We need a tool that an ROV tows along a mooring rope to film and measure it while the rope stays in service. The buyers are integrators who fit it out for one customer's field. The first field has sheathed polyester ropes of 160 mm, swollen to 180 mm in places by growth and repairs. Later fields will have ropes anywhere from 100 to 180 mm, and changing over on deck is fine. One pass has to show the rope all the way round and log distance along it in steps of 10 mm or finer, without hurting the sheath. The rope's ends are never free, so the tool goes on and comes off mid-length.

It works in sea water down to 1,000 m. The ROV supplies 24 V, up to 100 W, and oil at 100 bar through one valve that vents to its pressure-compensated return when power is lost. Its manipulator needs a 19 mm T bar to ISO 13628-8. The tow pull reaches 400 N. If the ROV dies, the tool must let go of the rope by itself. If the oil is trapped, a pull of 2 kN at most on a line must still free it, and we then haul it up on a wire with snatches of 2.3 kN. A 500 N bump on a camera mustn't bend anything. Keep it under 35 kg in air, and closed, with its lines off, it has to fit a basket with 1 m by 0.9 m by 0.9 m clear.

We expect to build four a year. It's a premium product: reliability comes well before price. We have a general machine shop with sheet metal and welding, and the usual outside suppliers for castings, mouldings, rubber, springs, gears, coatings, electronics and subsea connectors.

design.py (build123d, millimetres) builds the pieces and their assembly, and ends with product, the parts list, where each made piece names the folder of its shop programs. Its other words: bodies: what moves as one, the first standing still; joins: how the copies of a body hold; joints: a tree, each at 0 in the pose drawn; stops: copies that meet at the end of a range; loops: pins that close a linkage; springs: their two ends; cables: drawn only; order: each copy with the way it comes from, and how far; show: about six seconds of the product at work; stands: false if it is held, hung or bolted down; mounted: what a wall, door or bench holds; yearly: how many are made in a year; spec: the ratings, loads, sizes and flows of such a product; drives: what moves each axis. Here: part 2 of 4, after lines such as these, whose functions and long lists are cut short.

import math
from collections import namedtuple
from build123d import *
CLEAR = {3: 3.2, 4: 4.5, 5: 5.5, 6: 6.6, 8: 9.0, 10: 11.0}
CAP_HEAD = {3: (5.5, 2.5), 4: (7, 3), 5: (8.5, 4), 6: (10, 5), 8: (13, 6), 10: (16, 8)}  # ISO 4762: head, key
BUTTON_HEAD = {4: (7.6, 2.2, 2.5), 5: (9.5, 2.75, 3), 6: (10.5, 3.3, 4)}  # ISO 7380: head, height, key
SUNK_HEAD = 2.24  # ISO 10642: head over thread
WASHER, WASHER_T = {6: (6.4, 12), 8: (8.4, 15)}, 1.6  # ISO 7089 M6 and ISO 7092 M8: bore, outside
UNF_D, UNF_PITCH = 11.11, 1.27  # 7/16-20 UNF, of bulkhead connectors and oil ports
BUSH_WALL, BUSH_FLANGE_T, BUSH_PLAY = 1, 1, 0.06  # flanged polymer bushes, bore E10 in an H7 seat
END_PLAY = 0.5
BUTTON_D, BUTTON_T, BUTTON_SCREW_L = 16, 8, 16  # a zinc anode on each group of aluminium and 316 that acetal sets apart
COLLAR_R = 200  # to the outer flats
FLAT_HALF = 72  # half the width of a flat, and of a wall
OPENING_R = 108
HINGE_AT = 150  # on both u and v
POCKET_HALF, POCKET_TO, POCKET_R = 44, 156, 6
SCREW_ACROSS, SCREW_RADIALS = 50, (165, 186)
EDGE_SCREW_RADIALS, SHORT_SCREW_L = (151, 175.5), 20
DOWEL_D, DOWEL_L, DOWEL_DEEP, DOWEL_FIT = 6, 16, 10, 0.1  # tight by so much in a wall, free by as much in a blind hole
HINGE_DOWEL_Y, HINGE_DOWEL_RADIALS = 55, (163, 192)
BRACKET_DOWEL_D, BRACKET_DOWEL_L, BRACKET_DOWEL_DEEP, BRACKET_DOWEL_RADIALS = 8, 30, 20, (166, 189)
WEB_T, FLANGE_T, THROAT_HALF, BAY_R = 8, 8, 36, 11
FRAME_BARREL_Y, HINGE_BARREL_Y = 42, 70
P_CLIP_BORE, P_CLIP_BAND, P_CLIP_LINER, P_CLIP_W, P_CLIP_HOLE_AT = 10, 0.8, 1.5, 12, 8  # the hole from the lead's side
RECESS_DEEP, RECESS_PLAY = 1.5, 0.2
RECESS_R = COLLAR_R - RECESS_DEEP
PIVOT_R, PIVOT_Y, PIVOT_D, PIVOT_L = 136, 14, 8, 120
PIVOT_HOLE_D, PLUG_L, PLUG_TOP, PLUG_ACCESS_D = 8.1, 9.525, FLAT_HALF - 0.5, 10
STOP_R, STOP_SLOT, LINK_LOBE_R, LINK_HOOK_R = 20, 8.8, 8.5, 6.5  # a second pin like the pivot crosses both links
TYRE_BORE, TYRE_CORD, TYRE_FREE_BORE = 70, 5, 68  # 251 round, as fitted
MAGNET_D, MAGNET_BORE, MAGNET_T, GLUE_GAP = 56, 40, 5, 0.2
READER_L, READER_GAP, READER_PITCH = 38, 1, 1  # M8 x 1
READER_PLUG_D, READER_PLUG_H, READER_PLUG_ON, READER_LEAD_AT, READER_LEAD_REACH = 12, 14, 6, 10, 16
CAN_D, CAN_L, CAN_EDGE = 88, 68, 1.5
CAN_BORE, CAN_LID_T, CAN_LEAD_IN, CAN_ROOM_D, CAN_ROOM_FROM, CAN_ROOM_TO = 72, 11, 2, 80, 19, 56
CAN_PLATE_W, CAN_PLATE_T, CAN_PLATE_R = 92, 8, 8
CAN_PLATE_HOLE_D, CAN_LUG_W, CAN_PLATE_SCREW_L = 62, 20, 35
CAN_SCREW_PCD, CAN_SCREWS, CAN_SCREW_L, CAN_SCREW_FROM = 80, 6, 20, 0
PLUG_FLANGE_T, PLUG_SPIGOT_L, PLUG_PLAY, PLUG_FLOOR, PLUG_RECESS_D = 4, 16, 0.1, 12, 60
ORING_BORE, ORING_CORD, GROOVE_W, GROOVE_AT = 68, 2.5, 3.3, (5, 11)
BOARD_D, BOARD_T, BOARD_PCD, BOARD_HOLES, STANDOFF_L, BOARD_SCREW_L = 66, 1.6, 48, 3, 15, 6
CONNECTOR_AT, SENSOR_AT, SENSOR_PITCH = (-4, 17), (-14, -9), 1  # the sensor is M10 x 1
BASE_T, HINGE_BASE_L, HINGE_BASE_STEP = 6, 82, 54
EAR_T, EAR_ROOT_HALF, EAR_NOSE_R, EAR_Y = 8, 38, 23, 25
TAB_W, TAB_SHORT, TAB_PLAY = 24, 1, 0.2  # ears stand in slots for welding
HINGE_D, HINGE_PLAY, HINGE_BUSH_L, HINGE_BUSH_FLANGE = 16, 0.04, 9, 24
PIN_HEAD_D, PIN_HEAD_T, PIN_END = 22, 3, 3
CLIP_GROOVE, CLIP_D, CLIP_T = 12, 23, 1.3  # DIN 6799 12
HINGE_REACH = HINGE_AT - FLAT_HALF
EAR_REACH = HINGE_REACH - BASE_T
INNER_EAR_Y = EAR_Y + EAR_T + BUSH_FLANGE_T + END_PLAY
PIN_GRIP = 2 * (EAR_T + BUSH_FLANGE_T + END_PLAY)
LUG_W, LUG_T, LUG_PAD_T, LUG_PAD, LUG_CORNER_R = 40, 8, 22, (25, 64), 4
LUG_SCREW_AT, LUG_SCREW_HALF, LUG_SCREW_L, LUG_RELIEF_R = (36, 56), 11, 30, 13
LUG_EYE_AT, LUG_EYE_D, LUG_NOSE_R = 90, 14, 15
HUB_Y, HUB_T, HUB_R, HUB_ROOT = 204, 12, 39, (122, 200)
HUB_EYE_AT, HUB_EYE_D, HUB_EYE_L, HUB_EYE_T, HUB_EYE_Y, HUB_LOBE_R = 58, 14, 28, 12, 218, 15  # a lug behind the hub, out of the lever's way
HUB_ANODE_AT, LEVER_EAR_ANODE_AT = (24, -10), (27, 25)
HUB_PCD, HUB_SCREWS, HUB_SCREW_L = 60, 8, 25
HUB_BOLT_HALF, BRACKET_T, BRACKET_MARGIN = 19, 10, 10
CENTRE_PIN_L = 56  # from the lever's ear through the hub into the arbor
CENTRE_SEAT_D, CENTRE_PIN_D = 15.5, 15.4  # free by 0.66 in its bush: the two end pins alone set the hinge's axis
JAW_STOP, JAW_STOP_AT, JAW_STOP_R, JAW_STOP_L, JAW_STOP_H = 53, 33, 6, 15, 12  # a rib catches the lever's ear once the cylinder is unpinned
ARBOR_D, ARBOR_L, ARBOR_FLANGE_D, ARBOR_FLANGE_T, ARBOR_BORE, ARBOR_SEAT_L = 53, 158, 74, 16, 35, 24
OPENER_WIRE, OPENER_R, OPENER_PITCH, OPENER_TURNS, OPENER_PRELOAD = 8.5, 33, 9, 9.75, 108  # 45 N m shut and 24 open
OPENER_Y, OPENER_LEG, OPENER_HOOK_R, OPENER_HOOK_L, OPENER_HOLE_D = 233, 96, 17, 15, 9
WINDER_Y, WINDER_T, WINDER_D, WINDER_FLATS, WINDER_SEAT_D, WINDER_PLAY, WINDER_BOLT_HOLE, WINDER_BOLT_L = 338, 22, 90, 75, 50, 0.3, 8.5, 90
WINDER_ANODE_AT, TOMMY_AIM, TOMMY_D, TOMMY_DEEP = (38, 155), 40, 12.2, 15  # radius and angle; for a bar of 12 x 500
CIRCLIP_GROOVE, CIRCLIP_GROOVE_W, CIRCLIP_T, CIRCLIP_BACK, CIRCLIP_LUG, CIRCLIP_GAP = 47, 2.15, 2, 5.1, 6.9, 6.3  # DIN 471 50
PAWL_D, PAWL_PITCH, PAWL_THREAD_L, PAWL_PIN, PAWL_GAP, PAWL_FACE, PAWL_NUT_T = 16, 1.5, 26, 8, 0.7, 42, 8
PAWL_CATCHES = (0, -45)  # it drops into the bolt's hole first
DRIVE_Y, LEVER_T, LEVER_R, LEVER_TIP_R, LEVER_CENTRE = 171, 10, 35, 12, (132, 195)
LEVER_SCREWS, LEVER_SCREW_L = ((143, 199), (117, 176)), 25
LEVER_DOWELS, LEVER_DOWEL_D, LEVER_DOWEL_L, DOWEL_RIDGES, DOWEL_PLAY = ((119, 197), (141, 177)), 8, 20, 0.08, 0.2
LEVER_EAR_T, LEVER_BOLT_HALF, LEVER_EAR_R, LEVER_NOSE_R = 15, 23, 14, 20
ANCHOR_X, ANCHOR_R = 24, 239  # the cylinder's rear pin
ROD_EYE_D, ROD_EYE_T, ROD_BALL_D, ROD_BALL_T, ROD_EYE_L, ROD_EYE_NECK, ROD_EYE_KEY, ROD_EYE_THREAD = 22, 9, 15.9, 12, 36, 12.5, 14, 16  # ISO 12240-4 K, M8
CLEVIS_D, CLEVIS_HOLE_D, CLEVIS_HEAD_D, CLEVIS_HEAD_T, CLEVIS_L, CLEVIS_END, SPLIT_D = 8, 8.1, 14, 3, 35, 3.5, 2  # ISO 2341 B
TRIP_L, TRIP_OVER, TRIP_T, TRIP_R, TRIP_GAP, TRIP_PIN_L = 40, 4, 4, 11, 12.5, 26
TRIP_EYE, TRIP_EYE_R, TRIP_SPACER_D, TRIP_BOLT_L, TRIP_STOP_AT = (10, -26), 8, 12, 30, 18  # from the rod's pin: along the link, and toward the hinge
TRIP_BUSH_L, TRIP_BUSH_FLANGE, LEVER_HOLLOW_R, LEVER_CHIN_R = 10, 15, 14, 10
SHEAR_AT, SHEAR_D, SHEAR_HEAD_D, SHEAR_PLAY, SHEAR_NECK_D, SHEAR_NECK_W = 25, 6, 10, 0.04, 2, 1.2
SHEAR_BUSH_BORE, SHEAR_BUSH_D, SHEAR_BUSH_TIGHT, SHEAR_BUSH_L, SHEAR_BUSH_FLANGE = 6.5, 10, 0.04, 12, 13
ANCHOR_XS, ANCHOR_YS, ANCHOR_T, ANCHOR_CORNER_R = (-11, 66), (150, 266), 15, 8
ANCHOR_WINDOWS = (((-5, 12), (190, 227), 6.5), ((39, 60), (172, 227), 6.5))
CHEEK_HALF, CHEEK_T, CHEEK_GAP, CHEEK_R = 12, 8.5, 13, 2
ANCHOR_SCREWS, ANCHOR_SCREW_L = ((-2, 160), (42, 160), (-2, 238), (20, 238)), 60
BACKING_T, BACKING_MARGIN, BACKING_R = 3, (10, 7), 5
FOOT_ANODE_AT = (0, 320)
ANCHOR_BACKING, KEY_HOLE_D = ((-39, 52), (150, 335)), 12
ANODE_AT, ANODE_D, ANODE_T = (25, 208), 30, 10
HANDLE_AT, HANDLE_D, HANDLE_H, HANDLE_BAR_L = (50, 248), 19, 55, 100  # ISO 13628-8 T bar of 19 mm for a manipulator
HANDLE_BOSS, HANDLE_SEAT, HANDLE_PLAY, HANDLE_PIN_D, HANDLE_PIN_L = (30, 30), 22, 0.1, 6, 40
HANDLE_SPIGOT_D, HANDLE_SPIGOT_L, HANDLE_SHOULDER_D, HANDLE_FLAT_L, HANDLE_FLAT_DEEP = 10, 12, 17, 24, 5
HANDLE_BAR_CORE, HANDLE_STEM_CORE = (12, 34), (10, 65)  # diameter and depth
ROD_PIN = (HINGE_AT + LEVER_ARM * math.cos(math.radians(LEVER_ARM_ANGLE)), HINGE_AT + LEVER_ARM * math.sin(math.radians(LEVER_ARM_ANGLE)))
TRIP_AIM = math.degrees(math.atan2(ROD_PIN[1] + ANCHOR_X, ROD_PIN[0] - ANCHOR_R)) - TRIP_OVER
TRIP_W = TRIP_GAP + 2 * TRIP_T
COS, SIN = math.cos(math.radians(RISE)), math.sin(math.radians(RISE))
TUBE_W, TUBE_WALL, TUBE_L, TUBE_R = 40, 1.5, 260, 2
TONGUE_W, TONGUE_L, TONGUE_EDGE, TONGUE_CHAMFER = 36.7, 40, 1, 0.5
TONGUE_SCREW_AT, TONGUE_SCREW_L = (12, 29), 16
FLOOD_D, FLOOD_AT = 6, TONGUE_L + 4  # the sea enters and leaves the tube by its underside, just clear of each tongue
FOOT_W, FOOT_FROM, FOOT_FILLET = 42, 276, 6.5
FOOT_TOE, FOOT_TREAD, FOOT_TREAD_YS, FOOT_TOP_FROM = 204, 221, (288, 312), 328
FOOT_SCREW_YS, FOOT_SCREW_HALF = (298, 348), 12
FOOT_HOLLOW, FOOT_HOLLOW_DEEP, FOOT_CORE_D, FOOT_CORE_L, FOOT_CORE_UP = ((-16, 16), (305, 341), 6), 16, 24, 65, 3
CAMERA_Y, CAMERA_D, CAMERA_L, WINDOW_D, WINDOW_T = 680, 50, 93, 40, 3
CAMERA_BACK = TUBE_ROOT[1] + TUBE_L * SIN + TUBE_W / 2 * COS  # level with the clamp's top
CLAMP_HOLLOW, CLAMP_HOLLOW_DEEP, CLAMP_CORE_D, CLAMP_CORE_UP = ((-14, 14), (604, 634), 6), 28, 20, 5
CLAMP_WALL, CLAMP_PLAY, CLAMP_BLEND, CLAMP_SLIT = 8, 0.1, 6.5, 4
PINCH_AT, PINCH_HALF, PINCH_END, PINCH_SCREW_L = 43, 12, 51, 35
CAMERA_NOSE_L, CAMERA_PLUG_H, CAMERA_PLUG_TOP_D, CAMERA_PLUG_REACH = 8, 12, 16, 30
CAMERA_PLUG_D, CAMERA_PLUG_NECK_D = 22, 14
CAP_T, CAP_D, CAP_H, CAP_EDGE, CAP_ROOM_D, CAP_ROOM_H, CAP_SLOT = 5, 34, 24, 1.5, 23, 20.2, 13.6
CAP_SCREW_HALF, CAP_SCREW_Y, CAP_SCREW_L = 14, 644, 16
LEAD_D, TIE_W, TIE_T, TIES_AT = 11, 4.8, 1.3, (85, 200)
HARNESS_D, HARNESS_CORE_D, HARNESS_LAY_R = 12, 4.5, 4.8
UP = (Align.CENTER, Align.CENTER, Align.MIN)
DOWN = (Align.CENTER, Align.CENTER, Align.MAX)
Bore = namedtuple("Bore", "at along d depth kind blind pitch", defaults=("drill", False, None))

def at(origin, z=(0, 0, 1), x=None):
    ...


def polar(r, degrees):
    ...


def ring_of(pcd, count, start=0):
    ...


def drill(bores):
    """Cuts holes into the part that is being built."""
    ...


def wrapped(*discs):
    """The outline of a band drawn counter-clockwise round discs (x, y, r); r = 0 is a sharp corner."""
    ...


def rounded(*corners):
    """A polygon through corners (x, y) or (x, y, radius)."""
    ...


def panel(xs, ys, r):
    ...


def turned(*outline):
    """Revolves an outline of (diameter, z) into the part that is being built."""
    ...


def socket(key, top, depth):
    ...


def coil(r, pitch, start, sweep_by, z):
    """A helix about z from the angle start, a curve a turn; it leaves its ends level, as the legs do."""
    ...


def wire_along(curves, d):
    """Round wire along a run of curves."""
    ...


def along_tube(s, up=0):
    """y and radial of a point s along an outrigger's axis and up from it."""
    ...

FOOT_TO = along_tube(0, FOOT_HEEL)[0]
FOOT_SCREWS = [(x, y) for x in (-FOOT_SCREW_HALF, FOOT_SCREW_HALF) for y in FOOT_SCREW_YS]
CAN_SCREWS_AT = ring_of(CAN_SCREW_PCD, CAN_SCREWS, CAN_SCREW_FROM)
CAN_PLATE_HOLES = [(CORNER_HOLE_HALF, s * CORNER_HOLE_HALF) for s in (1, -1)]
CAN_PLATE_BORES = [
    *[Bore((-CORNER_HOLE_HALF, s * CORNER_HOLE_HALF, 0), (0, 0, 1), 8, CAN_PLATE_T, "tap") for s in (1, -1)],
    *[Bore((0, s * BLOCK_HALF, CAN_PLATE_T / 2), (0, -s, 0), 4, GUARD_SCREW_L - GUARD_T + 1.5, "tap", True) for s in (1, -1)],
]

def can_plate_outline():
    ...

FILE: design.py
def make_canister_plate():
    """x points away from the rope."""
    with BuildPart() as plate:
        extrude(can_plate_outline(), CAN_PLATE_T, dir=(0, 0, 1))
        Hole(CAN_PLATE_HOLE_D / 2)
        with Locations(*CAN_PLATE_HOLES):
            Hole(CLEAR[8] / 2)
        with Locations(*[at((x, y, 0), (0, 0, -1)) for x, y in CAN_SCREWS_AT]):
            CounterSinkHole(CLEAR[4] / 2, SUNK_HEAD * 4 / 2, counter_sink_angle=90)
        drill(CAN_PLATE_BORES)
    return plate.part


BOARD_HOLES_AT = ring_of(BOARD_PCD, BOARD_HOLES, 30)
PLUG_H = PLUG_FLANGE_T + PLUG_SPIGOT_L
PLUG_BORES = [
    *[Bore((x, y, 0), (0, 0, 1), CLEAR[4], PLUG_FLANGE_T) for x, y in CAN_SCREWS_AT],
    *[Bore((x, y, PLUG_FLOOR), (0, 0, -1), 3, 7, "tap", True) for x, y in BOARD_HOLES_AT],
]


def make_canister_plug():
    """Shuts the canister with two O-rings, and carries the board."""
    spigot = CAN_BORE - PLUG_PLAY
    grooves = [p for z in GROOVE_AT for a in [PLUG_FLANGE_T + z - GROOVE_W / 2] for p in ((spigot, a), (ORING_BORE, a), (ORING_BORE, a + GROOVE_W), (spigot, a + GROOVE_W))]
    with BuildPart() as plug:
        turned((0, 0), (CAN_D, 0), (CAN_D, PLUG_FLANGE_T), (spigot, PLUG_FLANGE_T), *grooves, (spigot, PLUG_H - 1), (spigot - 2, PLUG_H),
               (PLUG_RECESS_D, PLUG_H), (PLUG_RECESS_D, PLUG_FLOOR), (0, PLUG_FLOOR))
        drill(PLUG_BORES)
    return plug.part


CAN_BORES = [
    *[Bore((x, y, 0), (0, 0, 1), 4, CAN_SCREW_L - CAN_PLATE_T - PLUG_FLANGE_T + 1.5, "tap", True) for x, y in CAN_SCREWS_AT],
    Bore((*CONNECTOR_AT, CAN_L), (0, 0, -1), UNF_D, CAN_LID_T, "tap", pitch=UNF_PITCH),
    Bore((*SENSOR_AT, CAN_L), (0, 0, -1), 10, CAN_LID_T, "tap", pitch=SENSOR_PITCH),
]


def make_canister():
    with BuildPart() as can:
        turned((CAN_BORE + 1.4, 0), (CAN_D, 0), (CAN_D, CAN_L - CAN_EDGE), (CAN_D - 2 * CAN_EDGE, CAN_L), (0, CAN_L), (0, CAN_L - CAN_LID_T),
               (CAN_BORE, CAN_L - CAN_LID_T), (CAN_BORE, CAN_ROOM_TO), (CAN_ROOM_D, CAN_ROOM_TO), (CAN_ROOM_D, CAN_ROOM_FROM), (CAN_BORE, CAN_ROOM_FROM), (CAN_BORE, CAN_LEAD_IN))
        drill(CAN_BORES)
    return can.part


def make_sensor_board():
    with BuildPart() as board:
        Cylinder(BOARD_D / 2, BOARD_T, align=UP)
        with Locations(*BOARD_HOLES_AT):
            Hole(CLEAR[3] / 2)
    return board.part


# ---------------------------------------------------------------- hinges and drive
# Bases: x along the rope, y radial. Ears and brackets: x toward the hinge, y radial from the hinge.

BASE_DOWEL_BORES = [Bore((HINGE_DOWEL_Y, r, BASE_T / 2), (0, 0, -1), DOWEL_D, BASE_T, "ream") for r in HINGE_DOWEL_RADIALS]


def hinge_base(ear_y):
    """The ear stands in its slot; the arm's pins come out through the large hole and the notch."""
    outline = rounded((0, OPENING_R, 3), (HINGE_BASE_STEP, OPENING_R, 3), (HINGE_BASE_STEP, POCKET_TO - 2, 4), (HINGE_BASE_L, POCKET_TO - 2, 3), (HINGE_BASE_L, COLLAR_R, 3), (0, COLLAR_R, 3))
    holes = [(PIVOT_Y, r, CLEAR[6]) for r in EDGE_SCREW_RADIALS] + [(HINGE_BARREL_Y, r, CLEAR[8]) for r in SCREW_RADIALS] + [(PIVOT_Y, PIVOT_R, PLUG_ACCESS_D)]
    with BuildPart() as base:
        extrude(outline, BASE_T / 2, both=True)
        extrude(wrapped(*[(PIVOT_Y, r, PLUG_ACCESS_D / 2) for r in (PIVOT_R - STOP_R, OPENING_R)]), BASE_T / 2, both=True, mode=Mode.SUBTRACT)
        with Locations((ear_y + EAR_T / 2, HINGE_AT)):
            Box(EAR_T + TAB_PLAY, TAB_W + TAB_PLAY, BASE_T, mode=Mode.SUBTRACT)
        drill(Bore((x, y, BASE_T / 2), (0, 0, -1), d, BASE_T) for x, y, d in holes)
        drill(BASE_DOWEL_BORES)
    return base.part


def make_outer_hinge_base():
    return hinge_base(EAR_Y)


def make_inner_hinge_base():
    return hinge_base(INNER_EAR_Y)


HINGE_BORE = Bore((EAR_REACH, 0, EAR_T / 2), (0, 0, -1), HINGE_D + 2 * BUSH_WALL, EAR_T, "ream")
LUG_SCREWS = [(x, s * LUG_SCREW_HALF) for x in LUG_SCREW_AT for s in (1, -1)]
OUTER_EAR_BORES = [HINGE_BORE] + [Bore((x, y, EAR_T / 2), (0, 0, -1), 8, EAR_T, "tap") for x, y in LUG_SCREWS]


def hinge_ear(bores):
    with BuildPart() as ear:
        extrude(wrapped((0, -EAR_ROOT_HALF, 0), (EAR_REACH, 0, EAR_NOSE_R), (0, EAR_ROOT_HALF, 0)), EAR_T / 2, both=True)
        Box(BASE_T - TAB_SHORT, TAB_W, EAR_T, align=(Align.MAX, Align.CENTER, Align.CENTER))
        drill(bores)
    return ear.part


def make_outer_hinge_ear():
    return hinge_ear(OUTER_EAR_BORES)


def make_inner_hinge_ear():
    return hinge_ear([HINGE_BORE])


HINGE_PIN_L = PIN_GRIP + CLIP_T + PIN_END
CENTRE_GRIP = LEVER_EAR_T + BUSH_FLANGE_T + END_PLAY


def headed_pin(d, grip, length):
    groove_end = grip + CLIP_T + 0.05
    with BuildPart() as pin:
        turned((0, -PIN_HEAD_T), (PIN_HEAD_D, -PIN_HEAD_T), (PIN_HEAD_D, 0), (d, 0), (d, grip), (CLIP_GROOVE, grip), (CLIP_GROOVE, groove_end), (d, groove_end),
               (d, length - 1), (d - 2, length), (0, length))
    return pin.part


def make_hinge_pin():
    return headed_pin(HINGE_D - HINGE_PLAY, PIN_GRIP, HINGE_PIN_L)


def make_centre_pin():
    """Takes the cylinder's thrust from the lever straight back to the hub, so that it doesn't twist the wall."""
    return headed_pin(CENTRE_PIN_D, CENTRE_GRIP, CENTRE_PIN_L)


def lug_outline():
    return wrapped((LUG_PAD[0] + LUG_CORNER_R, LUG_CORNER_R - LUG_W / 2, LUG_CORNER_R), (LUG_PAD[1], LUG_CORNER_R - LUG_W / 2, LUG_CORNER_R), (LUG_EYE_AT, 0, LUG_NOSE_R),
                   (LUG_PAD[1], LUG_W / 2 - LUG_CORNER_R, LUG_CORNER_R), (LUG_PAD[0] + LUG_CORNER_R, LUG_W / 2 - LUG_CORNER_R, LUG_CORNER_R))


LUG_BORES = [Bore((x, y, LUG_PAD_T), (0, 0, -1), d, LUG_PAD_T) for (x, y), d in [*[(p, CLEAR[8]) for p in LUG_SCREWS], ((LUG_EYE_AT, 0), LUG_EYE_D)]]


def lug_relief():
    with BuildSketch() as relief:
        with Locations((LUG_PAD[1], 0)):
            Rectangle(LUG_EYE_AT, 2 * LUG_W, align=(Align.MIN, Align.CENTER))
        with Locations((EAR_REACH, 0)):
            Circle(LUG_RELIEF_R)
    return relief.sketch


def make_tow_lug():
    """Its pad stands on the outer ear; the eye overhangs the hinge pin."""
    with BuildPart() as lug:
        extrude(lug_outline(), LUG_PAD_T, dir=(0, 0, 1))
        extrude(lug_relief(), LUG_PAD_T - LUG_T, dir=(0, 0, 1), mode=Mode.SUBTRACT)
        drill(LUG_BORES)
    return lug.part


def bracket_foot(outline):
    return outline & panel((-1, BRACKET_T), (-COLLAR_R, COLLAR_R), 0)


def foot_bores(half):
    screws = [Bore((0, r - HINGE_AT, s * half), (1, 0, 0), CLEAR[8], BRACKET_T) for s in (1, -1) for r in SCREW_RADIALS]
    return screws + [Bore((0, r - HINGE_AT, 0), (1, 0, 0), BRACKET_DOWEL_D + DOWEL_FIT, BRACKET_DOWEL_L - BRACKET_DOWEL_DEEP + 1, blind=True) for r in BRACKET_DOWEL_RADIALS]


def bracket_of(outline, t, half, bores, stop=None, lug=None):
    """A plate on a foot, which two dowels locate and four screws hold on a wall's side."""
    with BuildPart() as bracket:
        extrude(outline, t / 2, both=True)
        extrude(bracket_foot(outline), half + BRACKET_MARGIN, both=True)
        if stop:
            extrude(stop, t / 2 + JAW_STOP_H, dir=(0, 0, -1))
        if lug:
            extrude(lug, half + BRACKET_MARGIN, dir=(0, 0, 1))
        drill(bores + foot_bores(half))
    return bracket.part


HUB_SCREWS_AT = ring_of(HUB_PCD, HUB_SCREWS, 22.5)
HUB_EYE = polar(HUB_EYE_AT, 45)
HUB_BORES = [
    *[Bore((HINGE_REACH + x, y, HUB_T / 2), (0, 0, -1), CLEAR[6], HUB_T) for x, y in HUB_SCREWS_AT],
    Bore((HINGE_REACH, 0, HUB_T / 2), (0, 0, -1), CENTRE_SEAT_D, HUB_T, "ream"),
    Bore((*HUB_ANODE_AT, HUB_T / 2), (0, 0, -1), 4, HUB_T, "tap"),
]
HUB_EYE_BORE = Bore(tuple(Vector(HINGE_REACH, 0, HUB_EYE_Y - HUB_Y) + Vector(HUB_EYE) + Vector(polar(HUB_EYE_T / 2, -45))), (*polar(1, 135), 0), HUB_EYE_D, HUB_EYE_T)


def hub_outline():
    return wrapped((0, HUB_ROOT[0] - HINGE_AT, 0), (HINGE_REACH, 0, HUB_R), (HINGE_REACH + HUB_EYE[0], HUB_EYE[1], HUB_LOBE_R), (0, HUB_ROOT[1] - HINGE_AT, 0))


def hub_lug():
    ends = [polar(HUB_EYE_AT + s * (HUB_EYE_L - HUB_EYE_T) / 2, 45) for s in (1, -1)]
    return wrapped(*[(HINGE_REACH + x, y, HUB_EYE_T / 2) for x, y in ends])


def jaw_stop():
    """It touches the straight edge from the nose of the lever's ear when the jaw stands at JAW_STOP."""
    boss = Vector(on_lever(*LEVER_SCREWS[0]))
    normal = math.degrees(math.atan2(boss.Y, boss.X) - math.acos((LEVER_NOSE_R - LEVER_EAR_R) / boss.length)) - JAW_STOP
    u, v, _ = Vector(polar(LEVER_NOSE_R + JAW_STOP_R, normal)) + Vector(polar(JAW_STOP_AT, normal + 90))
    return wrapped((HINGE_REACH + v, u, JAW_STOP_R), (HINGE_REACH + v - JAW_STOP_L, u, JAW_STOP_R))


def make_hub_plate():
    """Carries the centre pin, the spring's arbor and the jaw's stop; the eye takes the recovery wire and the leads' lashing."""
    return bracket_of(hub_outline(), HUB_T, HUB_BOLT_HALF, HUB_BORES + [HUB_EYE_BORE], jaw_stop(), hub_lug())


# Arbor and collar: z runs rearward along the hinge, x along u; the spring is wound counter-clockwise.
ARBOR_Y = HUB_Y + HUB_T / 2
ARBOR_SHOULDER = WINDER_Y - ARBOR_Y
ARBOR_GROOVE = ARBOR_SHOULDER + WINDER_T + WINDER_PLAY
ARBOR_SEAT = Bore((0, 0, 0), (0, 0, 1), CENTRE_SEAT_D, ARBOR_SEAT_L, "ream")
ARBOR_BORES = [Bore((x, y, 0), (0, 0, 1), 6, ARBOR_FLANGE_T, "tap") for x, y in HUB_SCREWS_AT]
ARBOR_CROSS_BORES = [
    Bore((*polar(WINDER_SEAT_D / 2, a), ARBOR_SHOULDER + WINDER_T / 2), (*polar(-1, a), 0), WINDER_BOLT_HOLE, deep)
    for a, deep in ((-90, WINDER_SEAT_D), *[(a, PAWL_PIN + 1) for a in PAWL_CATCHES])]


def make_spring_arbor():
    seat, groove_end = WINDER_SEAT_D, ARBOR_GROOVE + CIRCLIP_GROOVE_W
    with BuildPart() as arbor:
        turned((0, 0), (ARBOR_FLANGE_D, 0), (ARBOR_FLANGE_D, ARBOR_FLANGE_T), (ARBOR_D, ARBOR_FLANGE_T), (ARBOR_D, ARBOR_SHOULDER), (seat, ARBOR_SHOULDER),
               (seat, ARBOR_GROOVE), (CIRCLIP_GROOVE, ARBOR_GROOVE), (CIRCLIP_GROOVE, groove_end), (seat, groove_end), (seat, ARBOR_L - 1), (seat - 2, ARBOR_L),
               (ARBOR_BORE, ARBOR_L), (ARBOR_BORE, ARBOR_SEAT_L), (0, ARBOR_SEAT_L))
        drill(ARBOR_BORES + ARBOR_CROSS_BORES + [ARBOR_SEAT])
    return arbor.part


OPENER_END = 90 - 360 * OPENER_TURNS
OPENER_HOOK = Vector(polar(OPENER_R, OPENER_END)) + Vector(polar(OPENER_HOOK_R, OPENER_END - 90))
OPENER_TIPS = ((-OPENER_LEG, OPENER_R, 0), (OPENER_HOOK.X, OPENER_HOOK.Y, -OPENER_PITCH * OPENER_TURNS - OPENER_HOOK_R - OPENER_HOOK_L))
WINDER_BORES = [
    Bore((OPENER_HOOK.X, -OPENER_HOOK.Y, WINDER_T), (0, 0, -1), OPENER_HOLE_D, WINDER_T),
    Bore((*polar(*WINDER_ANODE_AT), WINDER_T), (0, 0, -1), 4, BUTTON_SCREW_L - BUTTON_T + 2, "tap", True),
]
WINDER_CROSS_BORES = [
    Bore((0, -WINDER_FLATS / 2, WINDER_T / 2), (0, 1, 0), WINDER_BOLT_HOLE, WINDER_FLATS),
    Bore((PAWL_FACE, 0, WINDER_T / 2), (-1, 0, 0), PAWL_D, PAWL_FACE - WINDER_SEAT_D / 2 + 2, "tap", pitch=PAWL_PITCH),
    Bore((*polar(WINDER_D / 2, TOMMY_AIM), WINDER_T / 2), (*polar(-1, TOMMY_AIM), 0), TOMMY_D, TOMMY_DEEP, blind=True),
]


def winder_outline():
    return Circle(WINDER_D / 2, mode=Mode.PRIVATE) & panel((-WINDER_D, PAWL_FACE), (-WINDER_FLATS / 2, WINDER_FLATS / 2), 0)


def make_winding_collar():
    """Turns free on the arbor while the jaws are joined or parted. A tommy bar winds the spring by it, and the pawl holds it every 45 degrees;
    the last catch lines up the cross bolt, which locks it."""
    outline = winder_outline()
    with BuildPart() as collar:
        extrude(outline, WINDER_T, dir=(0, 0, 1))
        Hole((WINDER_SEAT_D + WINDER_PLAY) / 2)
        drill(WINDER_BORES + WINDER_CROSS_BORES)
    return collar.part


def make_opening_spring():
    """Opens the jaws fully under water when the oil pressure fails; in air the jaw's weight holds it part shut."""
    turns = coil(OPENER_R, -OPENER_PITCH, 90, -360 * OPENER_TURNS, 0)
    hook = Edge.make_tangent_arc(turns[-1] @ 1, turns[-1] % 1, Vector(OPENER_TIPS[1]) + (0, 0, OPENER_HOOK_L))
    return wire_along([Edge.make_line(OPENER_TIPS[0], turns[0] @ 0), *turns, hook, Edge.make_line(hook @ 1, OPENER_TIPS[1])], OPENER_WIRE)


def on_lever_ear(u, v):
    return u - FLAT_HALF, v - HINGE_AT


LEVER_EAR_BORES = [
    *[Bore((*on_lever_ear(*p), LEVER_EAR_T / 2), (0, 0, -1), 10, LEVER_EAR_T, "tap") for p in LEVER_SCREWS],
    *[Bore((*on_lever_ear(*p), LEVER_EAR_T / 2), (0, 0, -1), LEVER_DOWEL_D, LEVER_EAR_T, "ream") for p in LEVER_DOWELS],
    Bore((HINGE_REACH, 0, LEVER_EAR_T / 2), (0, 0, -1), HINGE_D + 2 * BUSH_WALL, LEVER_EAR_T, "ream"),
]
LEVER_EAR_ANODE_BORE = Bore((*LEVER_EAR_ANODE_AT, -LEVER_EAR_T / 2), (0, 0, 1), 4, LEVER_EAR_T, "tap")


def lever_ear_outline():
    return wrapped((0, POCKET_TO - 2 - HINGE_AT, 0), (HINGE_REACH, 0, LEVER_NOSE_R), (*on_lever_ear(*LEVER_SCREWS[0]), LEVER_EAR_R), (0, COLLAR_R - HINGE_AT, 0))


def make_lever_ear():
    return bracket_of(lever_ear_outline(), LEVER_EAR_T, LEVER_BOLT_HALF, LEVER_EAR_BORES + [LEVER_EAR_ANODE_BORE])


def on_lever(u, v):
    return u - HINGE_AT, v - HINGE_AT


def on_trip_link(x, y=0):
    """A point of the trip link, in the lever's frame."""
    return tuple(Vector(on_lever(*ROD_PIN)) + Vector(polar(x, TRIP_AIM)) + Vector(polar(y, TRIP_AIM + 90)))[:2]


TRIP_STOP = on_trip_link(TRIP_STOP_AT, TRIP_R + LEVER_DOWEL_D / 2)


def lever_outline():
    """A hollow under its tip makes room for the rod end."""
    with BuildSketch() as shape:
        add(wrapped((*on_lever(*LEVER_CENTRE), LEVER_R), (*on_trip_link(SHEAR_AT), LEVER_CHIN_R), (*on_trip_link(TRIP_L), LEVER_TIP_R)))
        with Locations(on_trip_link(0)):
            Circle(LEVER_HOLLOW_R, mode=Mode.SUBTRACT)
    return shape.sketch


LEVER_BORES = [
    *[Bore((*on_lever(*p), LEVER_T), (0, 0, -1), CLEAR[10], LEVER_T) for p in LEVER_SCREWS],
    *[Bore((*on_lever(*p), LEVER_T), (0, 0, -1), LEVER_DOWEL_D + DOWEL_PLAY, LEVER_T) for p in LEVER_DOWELS],
    *[Bore((*p, LEVER_T), (0, 0, -1), d, LEVER_T, "ream") for p, d in ((on_trip_link(TRIP_L), CLEVIS_D + 2 * BUSH_WALL), (on_trip_link(SHEAR_AT), SHEAR_BUSH_D), (TRIP_STOP, LEVER_DOWEL_D))],
]


def make_jaw_lever():
    """The cylinder pushes its tip through the trip link to shut the left jaw; its origin is on the hinge."""
    with BuildPart() as lever:
        extrude(lever_outline(), LEVER_T, dir=(0, 0, 1))
        drill(LEVER_BORES)
    return lever.part


TRIP_BORES = [*[Bore((x, 0, TRIP_T), (0, 0, -1), CLEVIS_HOLE_D, TRIP_T) for x in (0, TRIP_L)], Bore((SHEAR_AT, 0, TRIP_T), (0, 0, -1), SHEAR_D, TRIP_T, "ream")]


def make_trip_link():
    """One of two cheeks. The rod's pin is at the origin, and the straight edge lies on the stop."""
    with BuildPart() as cheek:
        extrude(wrapped((0, 0, TRIP_R), (*TRIP_EYE, TRIP_EYE_R), (TRIP_L, 0, TRIP_R)), TRIP_T, dir=(0, 0, 1))
        drill(TRIP_BORES + [Bore((*TRIP_EYE, 0), (0, 0, 1), CLEAR[6], TRIP_T)])
    return cheek.part


def make_trip_spacer():
    """Sets the cheeks apart; the release wire's strop lies round it."""
    with BuildPart() as spacer:
        Cylinder(TRIP_SPACER_D / 2, TRIP_GAP, align=UP)
        Hole(CLEAR[6] / 2)
    return spacer.part


def make_shear_bush():
    """Pressed into the lever below z = 0. It fills the link, so that the pin is sheared and not bent, and its bore is wide, so that the pin bears no working load."""
    seat, low = SHEAR_BUSH_D + SHEAR_BUSH_TIGHT, BUSH_FLANGE_T - SHEAR_BUSH_L
    with BuildPart() as bush:
        turned((SHEAR_BUSH_BORE, low), (seat - 0.6, low), (seat, low + 0.8), (seat, 0), (SHEAR_BUSH_FLANGE, 0), (SHEAR_BUSH_FLANGE, BUSH_FLANGE_T), (SHEAR_BUSH_BORE, BUSH_FLANGE_T))
    return bush.part


SHEAR_BORE = Bore((0, -SHEAR_D / 2, CLEVIS_END - TRIP_PIN_L), (0, 1, 0), SPLIT_D, SHEAR_D)
SHEAR_NECKS = [-TRIP_W / 2 + s * (TRIP_GAP + SHEAR_BUSH_L) / 4 for s in (1, -1)]

def make_shear_pin():
    """Keeps the trip link on its stop; it breaks at its round-bottomed necks under about 2.1 kN. No other pin of the tool fits its holes."""
    d = SHEAR_D - SHEAR_PLAY
    with BuildPart() as pin:
        turned((0, CLEVIS_HEAD_T), (SHEAR_HEAD_D, CLEVIS_HEAD_T), (SHEAR_HEAD_D, 0), (d, 0), (d, 0.8 - TRIP_PIN_L), (d - 1.6, -TRIP_PIN_L), (0, -TRIP_PIN_L))
        with BuildSketch(Plane.XZ) as necks:
            with Locations(*[((SHEAR_NECK_D + d) / 2, z) for z in SHEAR_NECKS]):
                SlotOverall(d, SHEAR_NECK_W)
        revolve(necks.sketch, Axis.Z, mode=Mode.SUBTRACT)
        drill([SHEAR_BORE])
    return pin.part


ANCHOR_TOP, CHEEK_TOP, BOSS_TOP = RECESS_R + ANCHOR_T, ANCHOR_R + CHEEK_HALF - 1, RECESS_R + HANDLE_SEAT
CHEEK_YS = [sorted((DRIVE_Y + s * CHEEK_GAP / 2, DRIVE_Y + s * (CHEEK_GAP / 2 + CHEEK_T))) for s in (-1, 1)]
ANCHOR_BORES = [Bore((x, y, RECESS_R), (0, 0, 1), 8, ANCHOR_T, "tap") for x, y in ANCHOR_SCREWS] + [Bore((*ANODE_AT, RECESS_R), (0, 0, 1), 6, ANCHOR_T, "tap")]
HANDLE_SOCKET = Bore((*HANDLE_AT, BOSS_TOP), (0, 0, -1), HANDLE_D + HANDLE_PLAY, HANDLE_SEAT)
ANCHOR_CROSS_BORES = [
    Bore((ANCHOR_X, CHEEK_YS[0][0], ANCHOR_R), (0, 1, 0), CLEVIS_HOLE_D, CHEEK_GAP + 2 * CHEEK_T),
    Bore((ANCHOR_XS[1], HANDLE_AT[1], RECESS_R + ANCHOR_T / 2), (-1, 0, 0), HANDLE_PIN_D, ANCHOR_XS[1] - ANCHOR_XS[0]),
]


def cheeks():
    return [panel((ANCHOR_X - CHEEK_HALF, ANCHOR_X + CHEEK_HALF), ys, CHEEK_R) for ys in CHEEK_YS]


def handle_boss():
    return panel(*[(c - w / 2, c + w / 2) for c, w in zip(HANDLE_AT, HANDLE_BOSS)], 2 * CHEEK_R)


def make_cylinder_anchor():
    """Holds the cylinder's rear eye, the anode and the handle, in the anchor wall's frame."""
    with BuildPart() as anchor:
        extrude(Pos(Z=RECESS_R) * panel(ANCHOR_XS, ANCHOR_YS, ANCHOR_CORNER_R), ANCHOR_T, dir=(0, 0, 1))
        for window in ANCHOR_WINDOWS:
            extrude(Pos(Z=RECESS_R) * panel(*window), ANCHOR_T, dir=(0, 0, 1), mode=Mode.SUBTRACT)
        for cheek in cheeks():
            extrude(Pos(Z=ANCHOR_TOP) * cheek, CHEEK_TOP - ANCHOR_TOP, dir=(0, 0, 1))
        extrude(Pos(Z=ANCHOR_TOP) * handle_boss(), BOSS_TOP - ANCHOR_TOP, dir=(0, 0, 1))
        drill([*ANCHOR_BORES, HANDLE_SOCKET, *ANCHOR_CROSS_BORES])
    return anchor.part


def backing_of(xs, ys, holes):
    """Spreads the screws' load on the acetal."""
    with BuildPart() as plate:
        extrude(panel(xs, ys, BACKING_R), BACKING_T, dir=(0, 0, 1))
        drill(Bore((*p, 0), (0, 0, 1), d, BACKING_T) for p, d in holes)
    return plate.part


def make_anchor_backing_plate():
    """A key reaches the outrigger's front screws and its anode through it."""
    ways = [((x, y), KEY_HOLE_D) for x, y in FOOT_SCREWS if y == FOOT_SCREW_YS[0]] + [(FOOT_ANODE_AT, BUTTON_D + 2)]
    return backing_of(*ANCHOR_BACKING, [(p, CLEAR[8]) for p in ANCHOR_SCREWS] + ways)


FOOT_ANODE_BORE = Bore((*FOOT_ANODE_AT, 0), (0, 0, 1), 4, BACKING_T, "tap")


def make_foot_backing_plate():
    """Reaches from rib to rib; its screws bond the anode to foot and tube."""
    spans = [(low - margin, high + margin) for (low, high), margin in zip(((-FOOT_SCREW_HALF, FOOT_SCREW_HALF), FOOT_SCREW_YS), BACKING_MARGIN)]
    return backing_of(*spans, [(p, CLEAR[6]) for p in FOOT_SCREWS] + [(FOOT_ANODE_AT, FOOT_ANODE_BORE.d)])


STEM_BORE = Bore((HANDLE_D / 2, 0, ANCHOR_T / 2 - HANDLE_SEAT), (-1, 0, 0), HANDLE_PIN_D, HANDLE_D)


def make_handle_stem():
    """Stands in the anchor's socket below z = 0; a spring pin keeps it in and takes its twist."""
    spigot, top = HANDLE_SPIGOT_D - 0.1, HANDLE_H + HANDLE_SPIGOT_L
    with BuildPart() as stem:
        turned((0, -HANDLE_SEAT), (HANDLE_D - 2, -HANDLE_SEAT), (HANDLE_D, 1 - HANDLE_SEAT), (HANDLE_D, HANDLE_H - 1), (HANDLE_SHOULDER_D, HANDLE_H),
               (spigot, HANDLE_H), (spigot, top - 0.5), (spigot - 1, top), (0, top))
        drill([STEM_BORE, Bore((0, 0, -HANDLE_SEAT), (0, 0, 1), *HANDLE_STEM_CORE)])
    return stem.part


BAR_BORE = Bore((HANDLE_D / 2 - HANDLE_FLAT_DEEP, 0, 0), (-1, 0, 0), HANDLE_SPIGOT_D, HANDLE_D - HANDLE_FLAT_DEEP)


def make_handle_bar():
    with BuildPart() as bar:
        Cylinder(HANDLE_D / 2, HANDLE_BAR_L)
        chamfer(bar.edges().filter_by(GeomType.CIRCLE), 1.5)
        with Locations(BAR_BORE.at):
            Box(HANDLE_D, HANDLE_D, HANDLE_FLAT_L, align=(Align.MIN, Align.CENTER, Align.CENTER), mode=Mode.SUBTRACT)
        drill([BAR_BORE, *[Bore((0, 0, s * HANDLE_BAR_L / 2), (0, 0, -s), *HANDLE_BAR_CORE) for s in (1, -1)]])
    return bar.part


# ---------------------------------------------------------------- outriggers, in their station's frame

def tube_plane(s, way=1):
    return Plane((0, *along_tube(s)), x_dir=(1, 0, 0), z_dir=(0, way * COS, way * SIN))


def tongue_outline():
    return panel((-TONGUE_W / 2, TONGUE_W / 2), (-TONGUE_W / 2, TONGUE_W / 2), TONGUE_EDGE)


def tongue_bores(s, way):
    return [Bore((0, *along_tube(s + way * k, -TONGUE_W / 2)), (0, -SIN, COS), 6, TONGUE_SCREW_L, "tap", True) for k in TONGUE_SCREW_AT]


def tongue(s, way):
    """The square end that stands in the tube."""
    with BuildPart() as end:
        extrude(tube_plane(s, way) * tongue_outline(), TONGUE_L, dir=tube_plane(s, way).z_dir)
        chamfer(end.faces().sort_by(Axis((0, 0, 0), tube_plane(s, way).z_dir))[-1].edges(), TONGUE_CHAMFER)
        drill(tongue_bores(s, way))
    return end.part


FOOT_BORES = [Bore((x, y, RECESS_R), (0, 0, 1), 6, SHORT_SCREW_L - BACKING_T - WEB_T + RECESS_DEEP + 2, "tap", True) for x, y in FOOT_SCREWS]
FOOT_CORE = Bore((0, *along_tube(TONGUE_L, FOOT_CORE_UP)), (0, -COS, -SIN), FOOT_CORE_D, FOOT_CORE_L, blind=True)


def foot_profile(*beyond):
    top = along_tube(0, FOOT_W / 2)
    return rounded((FOOT_FROM, RECESS_R), (FOOT_TO, RECESS_R), *beyond, top, (FOOT_TOP_FROM, top[1]),
                   (FOOT_TREAD_YS[1], FOOT_TREAD, FOOT_FILLET), (FOOT_TREAD_YS[0], FOOT_TREAD), (FOOT_FROM, FOOT_TOE))


def make_outrigger_foot():
    with BuildPart() as foot:
        extrude(Plane.YZ * foot_profile(), FOOT_W / 2, both=True)
        add(tongue(0, 1))
        extrude(Pos(Z=RECESS_R) * panel(*FOOT_HOLLOW), FOOT_HOLLOW_DEEP, dir=(0, 0, 1), mode=Mode.SUBTRACT)
        drill(FOOT_BORES + [FOOT_CORE])
    return foot.part


TUBE_BORES = [Bore((0, TUBE_W / 2, z), (0, -1, 0), CLEAR[6], TUBE_WALL) for k in TONGUE_SCREW_AT for z in (k, TUBE_L - k)]
FLOOD_BORES = [Bore((0, TUBE_W / 2, z), (0, -1, 0), FLOOD_D, TUBE_WALL) for z in (FLOOD_AT, TUBE_L - FLOOD_AT)]


def make_outrigger_tube():
    """z along the tube, y to its underside."""
    with BuildPart() as tube:
        with BuildSketch():
            RectangleRounded(TUBE_W, TUBE_W, TUBE_R)
            Rectangle(TUBE_W - 2 * TUBE_WALL, TUBE_W - 2 * TUBE_WALL, mode=Mode.SUBTRACT)
        extrude(amount=TUBE_L)
        drill(TUBE_BORES + FLOOD_BORES)
    return tube.part


CLAMP_LOW, CLAMP_HIGH = along_tube(TUBE_L, -TUBE_W / 2), along_tube(TUBE_L, TUBE_W / 2)
PINCH_BORE = Bore((PINCH_HALF, CAMERA_Y + PINCH_AT, (CLAMP_LOW[1] + CLAMP_HIGH[1]) / 2), (-1, 0, 0), CLEAR[6], 2 * PINCH_HALF)
CAP_SCREWS = [(s * CAP_SCREW_HALF, CAP_SCREW_Y) for s in (1, -1)]
CLAMP_BORES = [Bore((*p, CAMERA_BACK), (0, 0, -1), 5, CAP_SCREW_L - CAP_T + 2, "tap", True) for p in CAP_SCREWS]
CLAMP_CORE = Bore((0, *along_tube(TUBE_L - TONGUE_L, CLAMP_CORE_UP)), (0, COS, SIN), CLAMP_CORE_D, TONGUE_L, blind=True)
CAP_BORES = [Bore((*p, 0), (0, 0, 1), CLEAR[5], CAP_T) for p in CAP_SCREWS]


def clamp_outline(start):
    ring = CAMERA_D / 2 + CLAMP_WALL
    with BuildSketch() as plan:
        with Locations((0, CAMERA_Y)):
            Circle(ring)
            Rectangle(TUBE_W, CAMERA_Y - start, align=(Align.CENTER, Align.MAX))
            Rectangle(2 * PINCH_HALF, PINCH_END, align=(Align.CENTER, Align.MIN))
        fillet([v for v in plan.vertices() if abs(math.hypot(v.X, v.Y - CAMERA_Y) - ring) < 0.01 and abs(v.Y - CAMERA_Y) > 1], CLAMP_BLEND)
    return plan.sketch


def make_camera_clamp():
    with BuildPart() as clamp:
        extrude(Pos(Z=CLAMP_LOW[1]) * clamp_outline(CLAMP_HIGH[0] - 5), CLAMP_HIGH[1] - CLAMP_LOW[1], dir=(0, 0, 1))
        split(bisect_by=tube_plane(TUBE_L))
        add(tongue(TUBE_L, -1))
        with Locations((0, CAMERA_Y, CLAMP_LOW[1])):
            Cylinder((CAMERA_D + CLAMP_PLAY) / 2, TUBE_W, align=UP, mode=Mode.SUBTRACT)
            Box(CLAMP_SLIT, PINCH_END, TUBE_W, align=(Align.CENTER, Align.MIN, Align.MIN), mode=Mode.SUBTRACT)
        extrude(Pos(Z=CLAMP_LOW[1]) * panel(*CLAMP_HOLLOW), CLAMP_HOLLOW_DEEP, dir=(0, 0, 1), mode=Mode.SUBTRACT)
        drill([PINCH_BORE, CLAMP_CORE] + CLAMP_BORES)
    return clamp.part


def cap_outline():
    return wrapped((0, CAMERA_Y, CAMERA_D / 2 + CLAMP_WALL), *[(*p, TUBE_W / 2 - CAP_SCREW_HALF) for p in CAP_SCREWS[::-1]])


def cap_slot():
    return panel((-CAP_SLOT / 2, CAP_SLOT / 2), (CAP_SCREW_Y - TUBE_W / 2, CAMERA_Y), 0)


def make_camera_cap():
    """Lies on the clamp at z = 0. It is the camera's shoulder, and it locks, clocks and guards the plug; on deck the tool stands on two of them."""
    with BuildPart() as cap:
        extrude(cap_outline(), CAP_T, dir=(0, 0, 1))
        with Locations((0, CAMERA_Y)):
            Cylinder(CAP_D / 2, CAP_H, align=UP)
            chamfer(cap.faces().sort_by(Axis.Z)[-1].edges(), CAP_EDGE)
            Cylinder(CAP_ROOM_D / 2, CAP_ROOM_H, align=UP, mode=Mode.SUBTRACT)
        extrude(cap_slot(), CAP_ROOM_H, dir=(0, 0, 1), mode=Mode.SUBTRACT)
        drill(CAP_BORES)
    return cap.part


# ---------------------------------------------------------------- bought parts

def make_cap_screw(d, length):
    head, key = CAP_HEAD[d]
    with BuildPart() as screw:
        turned((0, -length), (d - 1, -length), (d, 0.5 - length), (d, 0), (head, 0), (head, 0.9 * d), (head - 0.2 * d, d), (0, d))
        socket(key, d, 0.55 * d)
    return screw.part


def make_button_screw(d, length):
    head, high, key = BUTTON_HEAD[d]
    with BuildPart() as screw:
        with BuildSketch(Plane.XZ):
            with BuildLine():
                Polyline((0.36 * d, high), (0, high), (0, -length), (d / 2 - 0.5, -length), (d / 2, 0.5 - length), (d / 2, 0), (head / 2, 0), (head / 2, 0.15 * high))
                RadiusArc((head / 2, 0.15 * high), (0.36 * d, high), -0.9 * d)
            make_face()
        revolve(axis=Axis.Z)
        socket(key, high, 0.6 * high)
    return screw.part


def make_sunk_screw(d, length):
    with BuildPart() as screw:
        turned((0, -length), (d - 0.8, -length), (d, 0.4 - length), (d, (1 - SUNK_HEAD) * d / 2), (SUNK_HEAD * d, 0), (0, 0))
        socket(0.625 * d, 0, 0.45 * d)
    return screw.part


def make_set_screw(d, length):
    with BuildPart() as screw:
        turned((0, -length), (d - 1.2, -length), (d, 0.6 - length), (d, 0), (0, 0))
        socket(d / 2, 0, 0.4 * d)
    return screw.part


def hexagon(key, start, high):
    with BuildSketch(Plane.XY.offset(start)) as flats:
        RegularPolygon(key / 2, 6, major_radius=False)
    extrude(flats.sketch, high)


def make_nut(d, key, high, collar=0):
    with BuildPart() as nut:
        hexagon(key, 0, high)
        if collar:
            Cylinder(0.47 * key, high + collar, align=UP)
        Hole(d / 2)
    return nut.part


def make_washer(d):
    bore, outside = WASHER[d]
    with BuildPart() as washer:
        Cylinder(outside / 2, WASHER_T, align=UP)
        Hole(bore / 2)
    return washer.part


def make_grooved_pin(low, high):
    """It is grooved from low to high, in parts of its length; the three ridges are drawn as a round band"""
    d, half = LEVER_DOWEL_D, LEVER_DOWEL_L / 2
    with BuildPart() as pin:
        turned((0, -half), (d - 1.6, -half), (d, 1 - half), (d, half - 1), (d - 1.6, half), (0, half))
        with Locations((0, 0, low * LEVER_DOWEL_L - half)):
            Cylinder((d + DOWEL_RIDGES) / 2, (high - low) * LEVER_DOWEL_L, align=UP)
    return pin.part


def make_dowel(d, length):
    with BuildPart() as pin:
        Cylinder(d / 2, length, align=UP)
        chamfer(pin.edges().filter_by(GeomType.CIRCLE), d / 10)
    return pin.part


def make_spring_pin():
    """ISO 8752, as it sits in its hole."""
    wall = 0.2 * HANDLE_PIN_D
    with BuildPart() as pin:
        Cylinder(HANDLE_PIN_D / 2, HANDLE_PIN_L, align=DOWN)
        chamfer(pin.edges().filter_by(GeomType.CIRCLE), wall / 2)
        Hole(HANDLE_PIN_D / 2 - wall)
        Box(0.7, HANDLE_PIN_D, HANDLE_PIN_L, align=(Align.CENTER, Align.MAX, Align.MAX), mode=Mode.SUBTRACT)
    return pin.part


def make_anode(d, t, screw):
    edge = t / 5
    with BuildPart() as anode:
        turned((CLEAR[screw], 0), (d, 0), (d, t - edge), (d - 2 * edge, t), (CLEAR[screw], t))
    return anode.part


P_CLIP_LEGS = 2 * P_CLIP_BAND + 0.2


def clip_axis(bore):
    """How high a P-clip holds its lead, and how far from its screw."""
    return bore / 2 + P_CLIP_LINER + P_CLIP_BAND + 0.1, bore / 2 + P_CLIP_HOLE_AT


def make_p_clip(bore):
    """The lead runs along y. Band and rubber lining are one solid"""
    (high, hole), half = clip_axis(bore), P_CLIP_W / 2
    with BuildPart() as clip:
        extrude(rounded((0, -half), (hole + half, -half, 5), (hole + half, half, 5), (0, half)), P_CLIP_LEGS, dir=(0, 0, 1))
        with Locations(at((0, 0, high), (0, 1, 0))):
            Cylinder(high - 0.1, P_CLIP_W + 2.4)
            Cylinder(bore / 2, 2 * P_CLIP_W, mode=Mode.SUBTRACT)
        drill([Bore((hole, 0, 0), (0, 0, 1), 5.3, P_CLIP_LEGS)])
    return clip.part


def make_bush(d, length, flange):
    """The flange seats on z = 0."""
    bore, out, end = d + BUSH_PLAY, d + 2 * BUSH_WALL, BUSH_FLANGE_T - length
    with BuildPart() as bush:
        turned((bore, end), (out - 0.9, end), (out, end + 0.8), (out, 0), (flange, 0), (flange, BUSH_FLANGE_T), (bore + 0.6, BUSH_FLANGE_T), (bore, BUSH_FLANGE_T - 0.3))
    return bush.part


def make_e_clip():
    with BuildPart() as clip:
        with BuildSketch():
            Circle(CLIP_D / 2)
            Circle(CLIP_GROOVE / 2, mode=Mode.SUBTRACT)
            Rectangle(CLIP_D, 0.85 * CLIP_GROOVE, align=(Align.MIN, Align.CENTER), mode=Mode.SUBTRACT)
        extrude(amount=CLIP_T)
    return clip.part


def make_circlip():
    """Its gap points to -x. The lugs are drawn without their holes"""
    inner, off = CIRCLIP_GROOVE / 2, CIRCLIP_BACK / 5
    with BuildPart() as clip:
        with BuildSketch():
            with Locations((off, 0)):
                Circle(inner + CIRCLIP_BACK - off)
            Rectangle(inner + CIRCLIP_LUG - 1, CIRCLIP_GAP + 2 * CIRCLIP_BACK, align=(Align.MAX, Align.CENTER))
            Circle(inner, mode=Mode.SUBTRACT)
            Rectangle(CIRCLIP_GROOVE, CIRCLIP_GAP, align=(Align.MAX, Align.CENTER), mode=Mode.SUBTRACT)
        extrude(amount=CIRCLIP_T)
    return clip.part


def make_pawl():
    """Its thread ends at z = 0, and the pin's ramp faces +x. Body and sprung pin are one solid"""
    knob = PAWL_THREAD_L + 8
    with BuildPart() as pawl:
        turned((0, -PAWL_PIN), (PAWL_PIN, -PAWL_PIN), (PAWL_PIN, 0), (PAWL_D - 2, 0), (PAWL_D, 1), (PAWL_D, knob), (19, knob), (19, knob + 10), (31, knob + 18), (29, knob + 24), (16, knob + 29), (0, knob + 29))
        hexagon(19, PAWL_THREAD_L, 8)
        extrude(Plane.XZ * rounded((-PAWL_PIN / 4, -PAWL_PIN), (PAWL_PIN / 2, -PAWL_PIN), (PAWL_PIN / 2, 0)), PAWL_PIN, both=True, mode=Mode.SUBTRACT)
    return pawl.part


def make_rod_end():
    """Its pin lies along z, and its shank points to -x. Ball and lined eye are one solid"""
    with BuildPart() as end:
        Sphere(ROD_BALL_D / 2)
        Box(ROD_BALL_D, ROD_BALL_D, ROD_BALL_T, mode=Mode.INTERSECT)
        extrude(wrapped((0, 0, ROD_EYE_D / 2), (-ROD_EYE_THREAD, ROD_EYE_T / 2, 0), (-ROD_EYE_THREAD, -ROD_EYE_T / 2, 0)), ROD_EYE_T / 2, both=True)
        with Locations(at((-ROD_EYE_L, 0, 0), (1, 0, 0))):
            Cylinder(ROD_EYE_NECK / 2, ROD_EYE_L - LEVER_HOLLOW_R, align=UP)
        with BuildSketch(Plane.YZ.offset(-ROD_EYE_L)):
            RegularPolygon(ROD_EYE_KEY / 2, 6, major_radius=False)
        extrude(amount=5)
        Hole((CLEVIS_D + BUSH_PLAY) / 2)
        drill([Bore((-ROD_EYE_L, 0, 0), (1, 0, 0), 8, ROD_EYE_THREAD)])
    return end.part


def make_clevis_pin(length):
    with BuildPart() as pin:
        turned((0, CLEVIS_HEAD_T), (CLEVIS_HEAD_D - 2, CLEVIS_HEAD_T), (CLEVIS_HEAD_D, CLEVIS_HEAD_T - 1), (CLEVIS_HEAD_D, 0), (CLEVIS_D, 0), (CLEVIS_D, 2 - length), (CLEVIS_D - 1.6, -length), (0, -length))
        drill([Bore((0, -CLEVIS_D / 2, CLEVIS_END - length), (0, 1, 0), SPLIT_D, CLEVIS_D)])
    return pin.part


def make_split_pin(through):
    """ISO 1234, its legs bent apart behind the pin; the eye's foot is at z = 0."""
    wire, leg = 0.88 * SPLIT_D, through - 1
    with BuildPart() as pin:
        Cylinder(wire / 2, through + 1, align=DOWN)
        with Locations(at((0, 0, wire), (0, 1, 0))):
            Cylinder(1.1 * wire, 0.8 * wire)
            Cylinder(0.5 * wire, wire, mode=Mode.SUBTRACT)
        with Locations(*[at((0, 0, -through - 0.6), (s * 0.87, 0, -0.5)) for s in (1, -1)]):
            Cylinder(0.3 * wire, leg, align=UP)
    return pin.part


def make_o_ring():
    with BuildPart() as ring:
        Torus((ORING_BORE + ORING_CORD) / 2, ORING_CORD / 2)
    return ring.part


def make_tyre():
    with BuildPart() as tyre:
        Torus((TYRE_BORE + TYRE_CORD) / 2, TYRE_CORD / 2)
    return tyre.part


def make_magnet_ring():
    with BuildPart() as ring:
        Cylinder(MAGNET_D / 2, MAGNET_T, align=UP)
        Hole(MAGNET_BORE / 2)
    return ring.part


def make_encoder_reader():
    with BuildPart() as reader:
        turned((0, 0), (7, 0), (8, 0.5), (8, READER_L - 0.5), (7, READER_L), (0, READER_L))
    return reader.part


def make_reader_plug():
    """Its mouth is at z = 0, and its lead leaves along x. The coupling nut is one solid with it"""
    with BuildPart() as plug:
        turned((8, 0), (READER_PLUG_D, 0), (READER_PLUG_D, READER_PLUG_H - 1), (READER_PLUG_D - 2, READER_PLUG_H), (0, READER_PLUG_H), (0, READER_PLUG_ON), (8, READER_PLUG_ON))
        with Locations(at((0, 0, READER_LEAD_AT), (1, 0, 0))):
            Cone(3.5, 2.5, READER_LEAD_REACH, align=UP)
    return plug.part


def make_standoff():
    with BuildPart() as post:
        hexagon(5.5, 0, STANDOFF_L)
        Cylinder(1.5, 6, align=DOWN)
        drill([Bore((0, 0, STANDOFF_L), (0, 0, -1), 3, 7)])
    return post.part


CONNECTOR_HEX, CONNECTOR_NOSE_D, CONNECTOR_NOSE_L, SLEEVE_L, BACKSHELL_L, STEM_L = 9, 16, 14, 48, 50, 13
BRANCH_AT, BRANCH_D, BRANCH_REACH = SLEEVE_L + 7, 10, 20


def make_bulkhead_connector():
    """Its own face seal lies under the hexagon, at z = 0."""
    with BuildPart() as connector:
        Cylinder(UNF_D / 2, STEM_L, align=DOWN)
        hexagon(19, 0, CONNECTOR_HEX)
        Cylinder(CONNECTOR_NOSE_D / 2, CONNECTOR_HEX + CONNECTOR_NOSE_L, align=UP)
    return connector.part


def make_locking_sleeve():
    with BuildPart() as sleeve:
        turned((CONNECTOR_NOSE_D, 0), (24, 0), (26, 1), (26, SLEEVE_L - 2), (22, SLEEVE_L), (CONNECTOR_NOSE_D, SLEEVE_L))
    return sleeve.part


def make_harness_plug():
    """The oil-filled sleeve is held on its back shell by two clamps; the encoder's lead is moulded into a branch toward -x."""
    clamps = [p for z in (SLEEVE_L + 14, SLEEVE_L + 32) for p in ((19, z), (24, z), (24, z + 8), (19, z + 8))]
    with BuildPart() as plug:
        turned((HARNESS_CORE_D + 1, CONNECTOR_NOSE_L), (CONNECTOR_NOSE_D, CONNECTOR_NOSE_L), (CONNECTOR_NOSE_D, SLEEVE_L), (22, SLEEVE_L), (22, SLEEVE_L + 6), (19, SLEEVE_L + 6), *clamps,
               (19, SLEEVE_L + BACKSHELL_L), (HARNESS_CORE_D + 1, SLEEVE_L + BACKSHELL_L))
        with Locations(at((-BRANCH_REACH, 0, BRANCH_AT), (1, 0, 0))):
            Cylinder(BRANCH_D / 2, BRANCH_REACH - HARNESS_CORE_D, align=UP)
            Cylinder(HARNESS_CORE_D / 2, BRANCH_REACH, align=UP, mode=Mode.SUBTRACT)
    return plug.part


def make_depth_sensor():
    with BuildPart() as sensor:
        Cylinder(5, STEM_L, align=DOWN)
        hexagon(14, 0, 7)
        drill([Bore((0, 0, 7), (0, 0, -1), 4, 3)])
    return sensor.part


def make_camera():
    """Looks down -z through its window, with a ring of LEDs round the lens."""
    with BuildPart() as camera:
        turned((WINDOW_D, 0), (CAMERA_D - 2, 0), (CAMERA_D, 1), (CAMERA_D, 16), (CAMERA_D - 1.4, 16.5), (CAMERA_D, 17), (CAMERA_D, CAMERA_L - 2), (CAMERA_D - 4, CAMERA_L), (CONNECTOR_NOSE_D, CAMERA_L),
               (CONNECTOR_NOSE_D, CAMERA_L + CAMERA_NOSE_L), (0, CAMERA_L + CAMERA_NOSE_L), (0, WINDOW_T + 6), (12, WINDOW_T + 6), (18, WINDOW_T), (WINDOW_D, WINDOW_T))
        drill(Bore((x, y, WINDOW_T), (0, 0, 1), 5, 1.5) for x, y in ring_of(29, 8))
    return camera.part


def make_camera_window():
    with BuildPart() as window:
        Cylinder(WINDOW_D / 2, WINDOW_T, align=UP)
    return window.part


def make_camera_plug():
    top = CAMERA_PLUG_H + CAMERA_PLUG_TOP_D / 2
    with BuildPart() as plug:
        turned((0, 0), (CAMERA_PLUG_D, 0), (CAMERA_PLUG_D, CAMERA_NOSE_L), (19, CAMERA_NOSE_L), (19, top - 2), (CAMERA_PLUG_TOP_D, top), (0, top))
        with Locations(at((0, 0, CAMERA_PLUG_H), (1, 0, 0))):
            Cone(CAMERA_PLUG_NECK_D / 2, LEAD_D / 2 + 0.5, CAMERA_PLUG_REACH, align=UP)
        Cylinder(CONNECTOR_NOSE_D / 2, CAMERA_NOSE_L, align=UP, mode=Mode.SUBTRACT)
    return plug.part
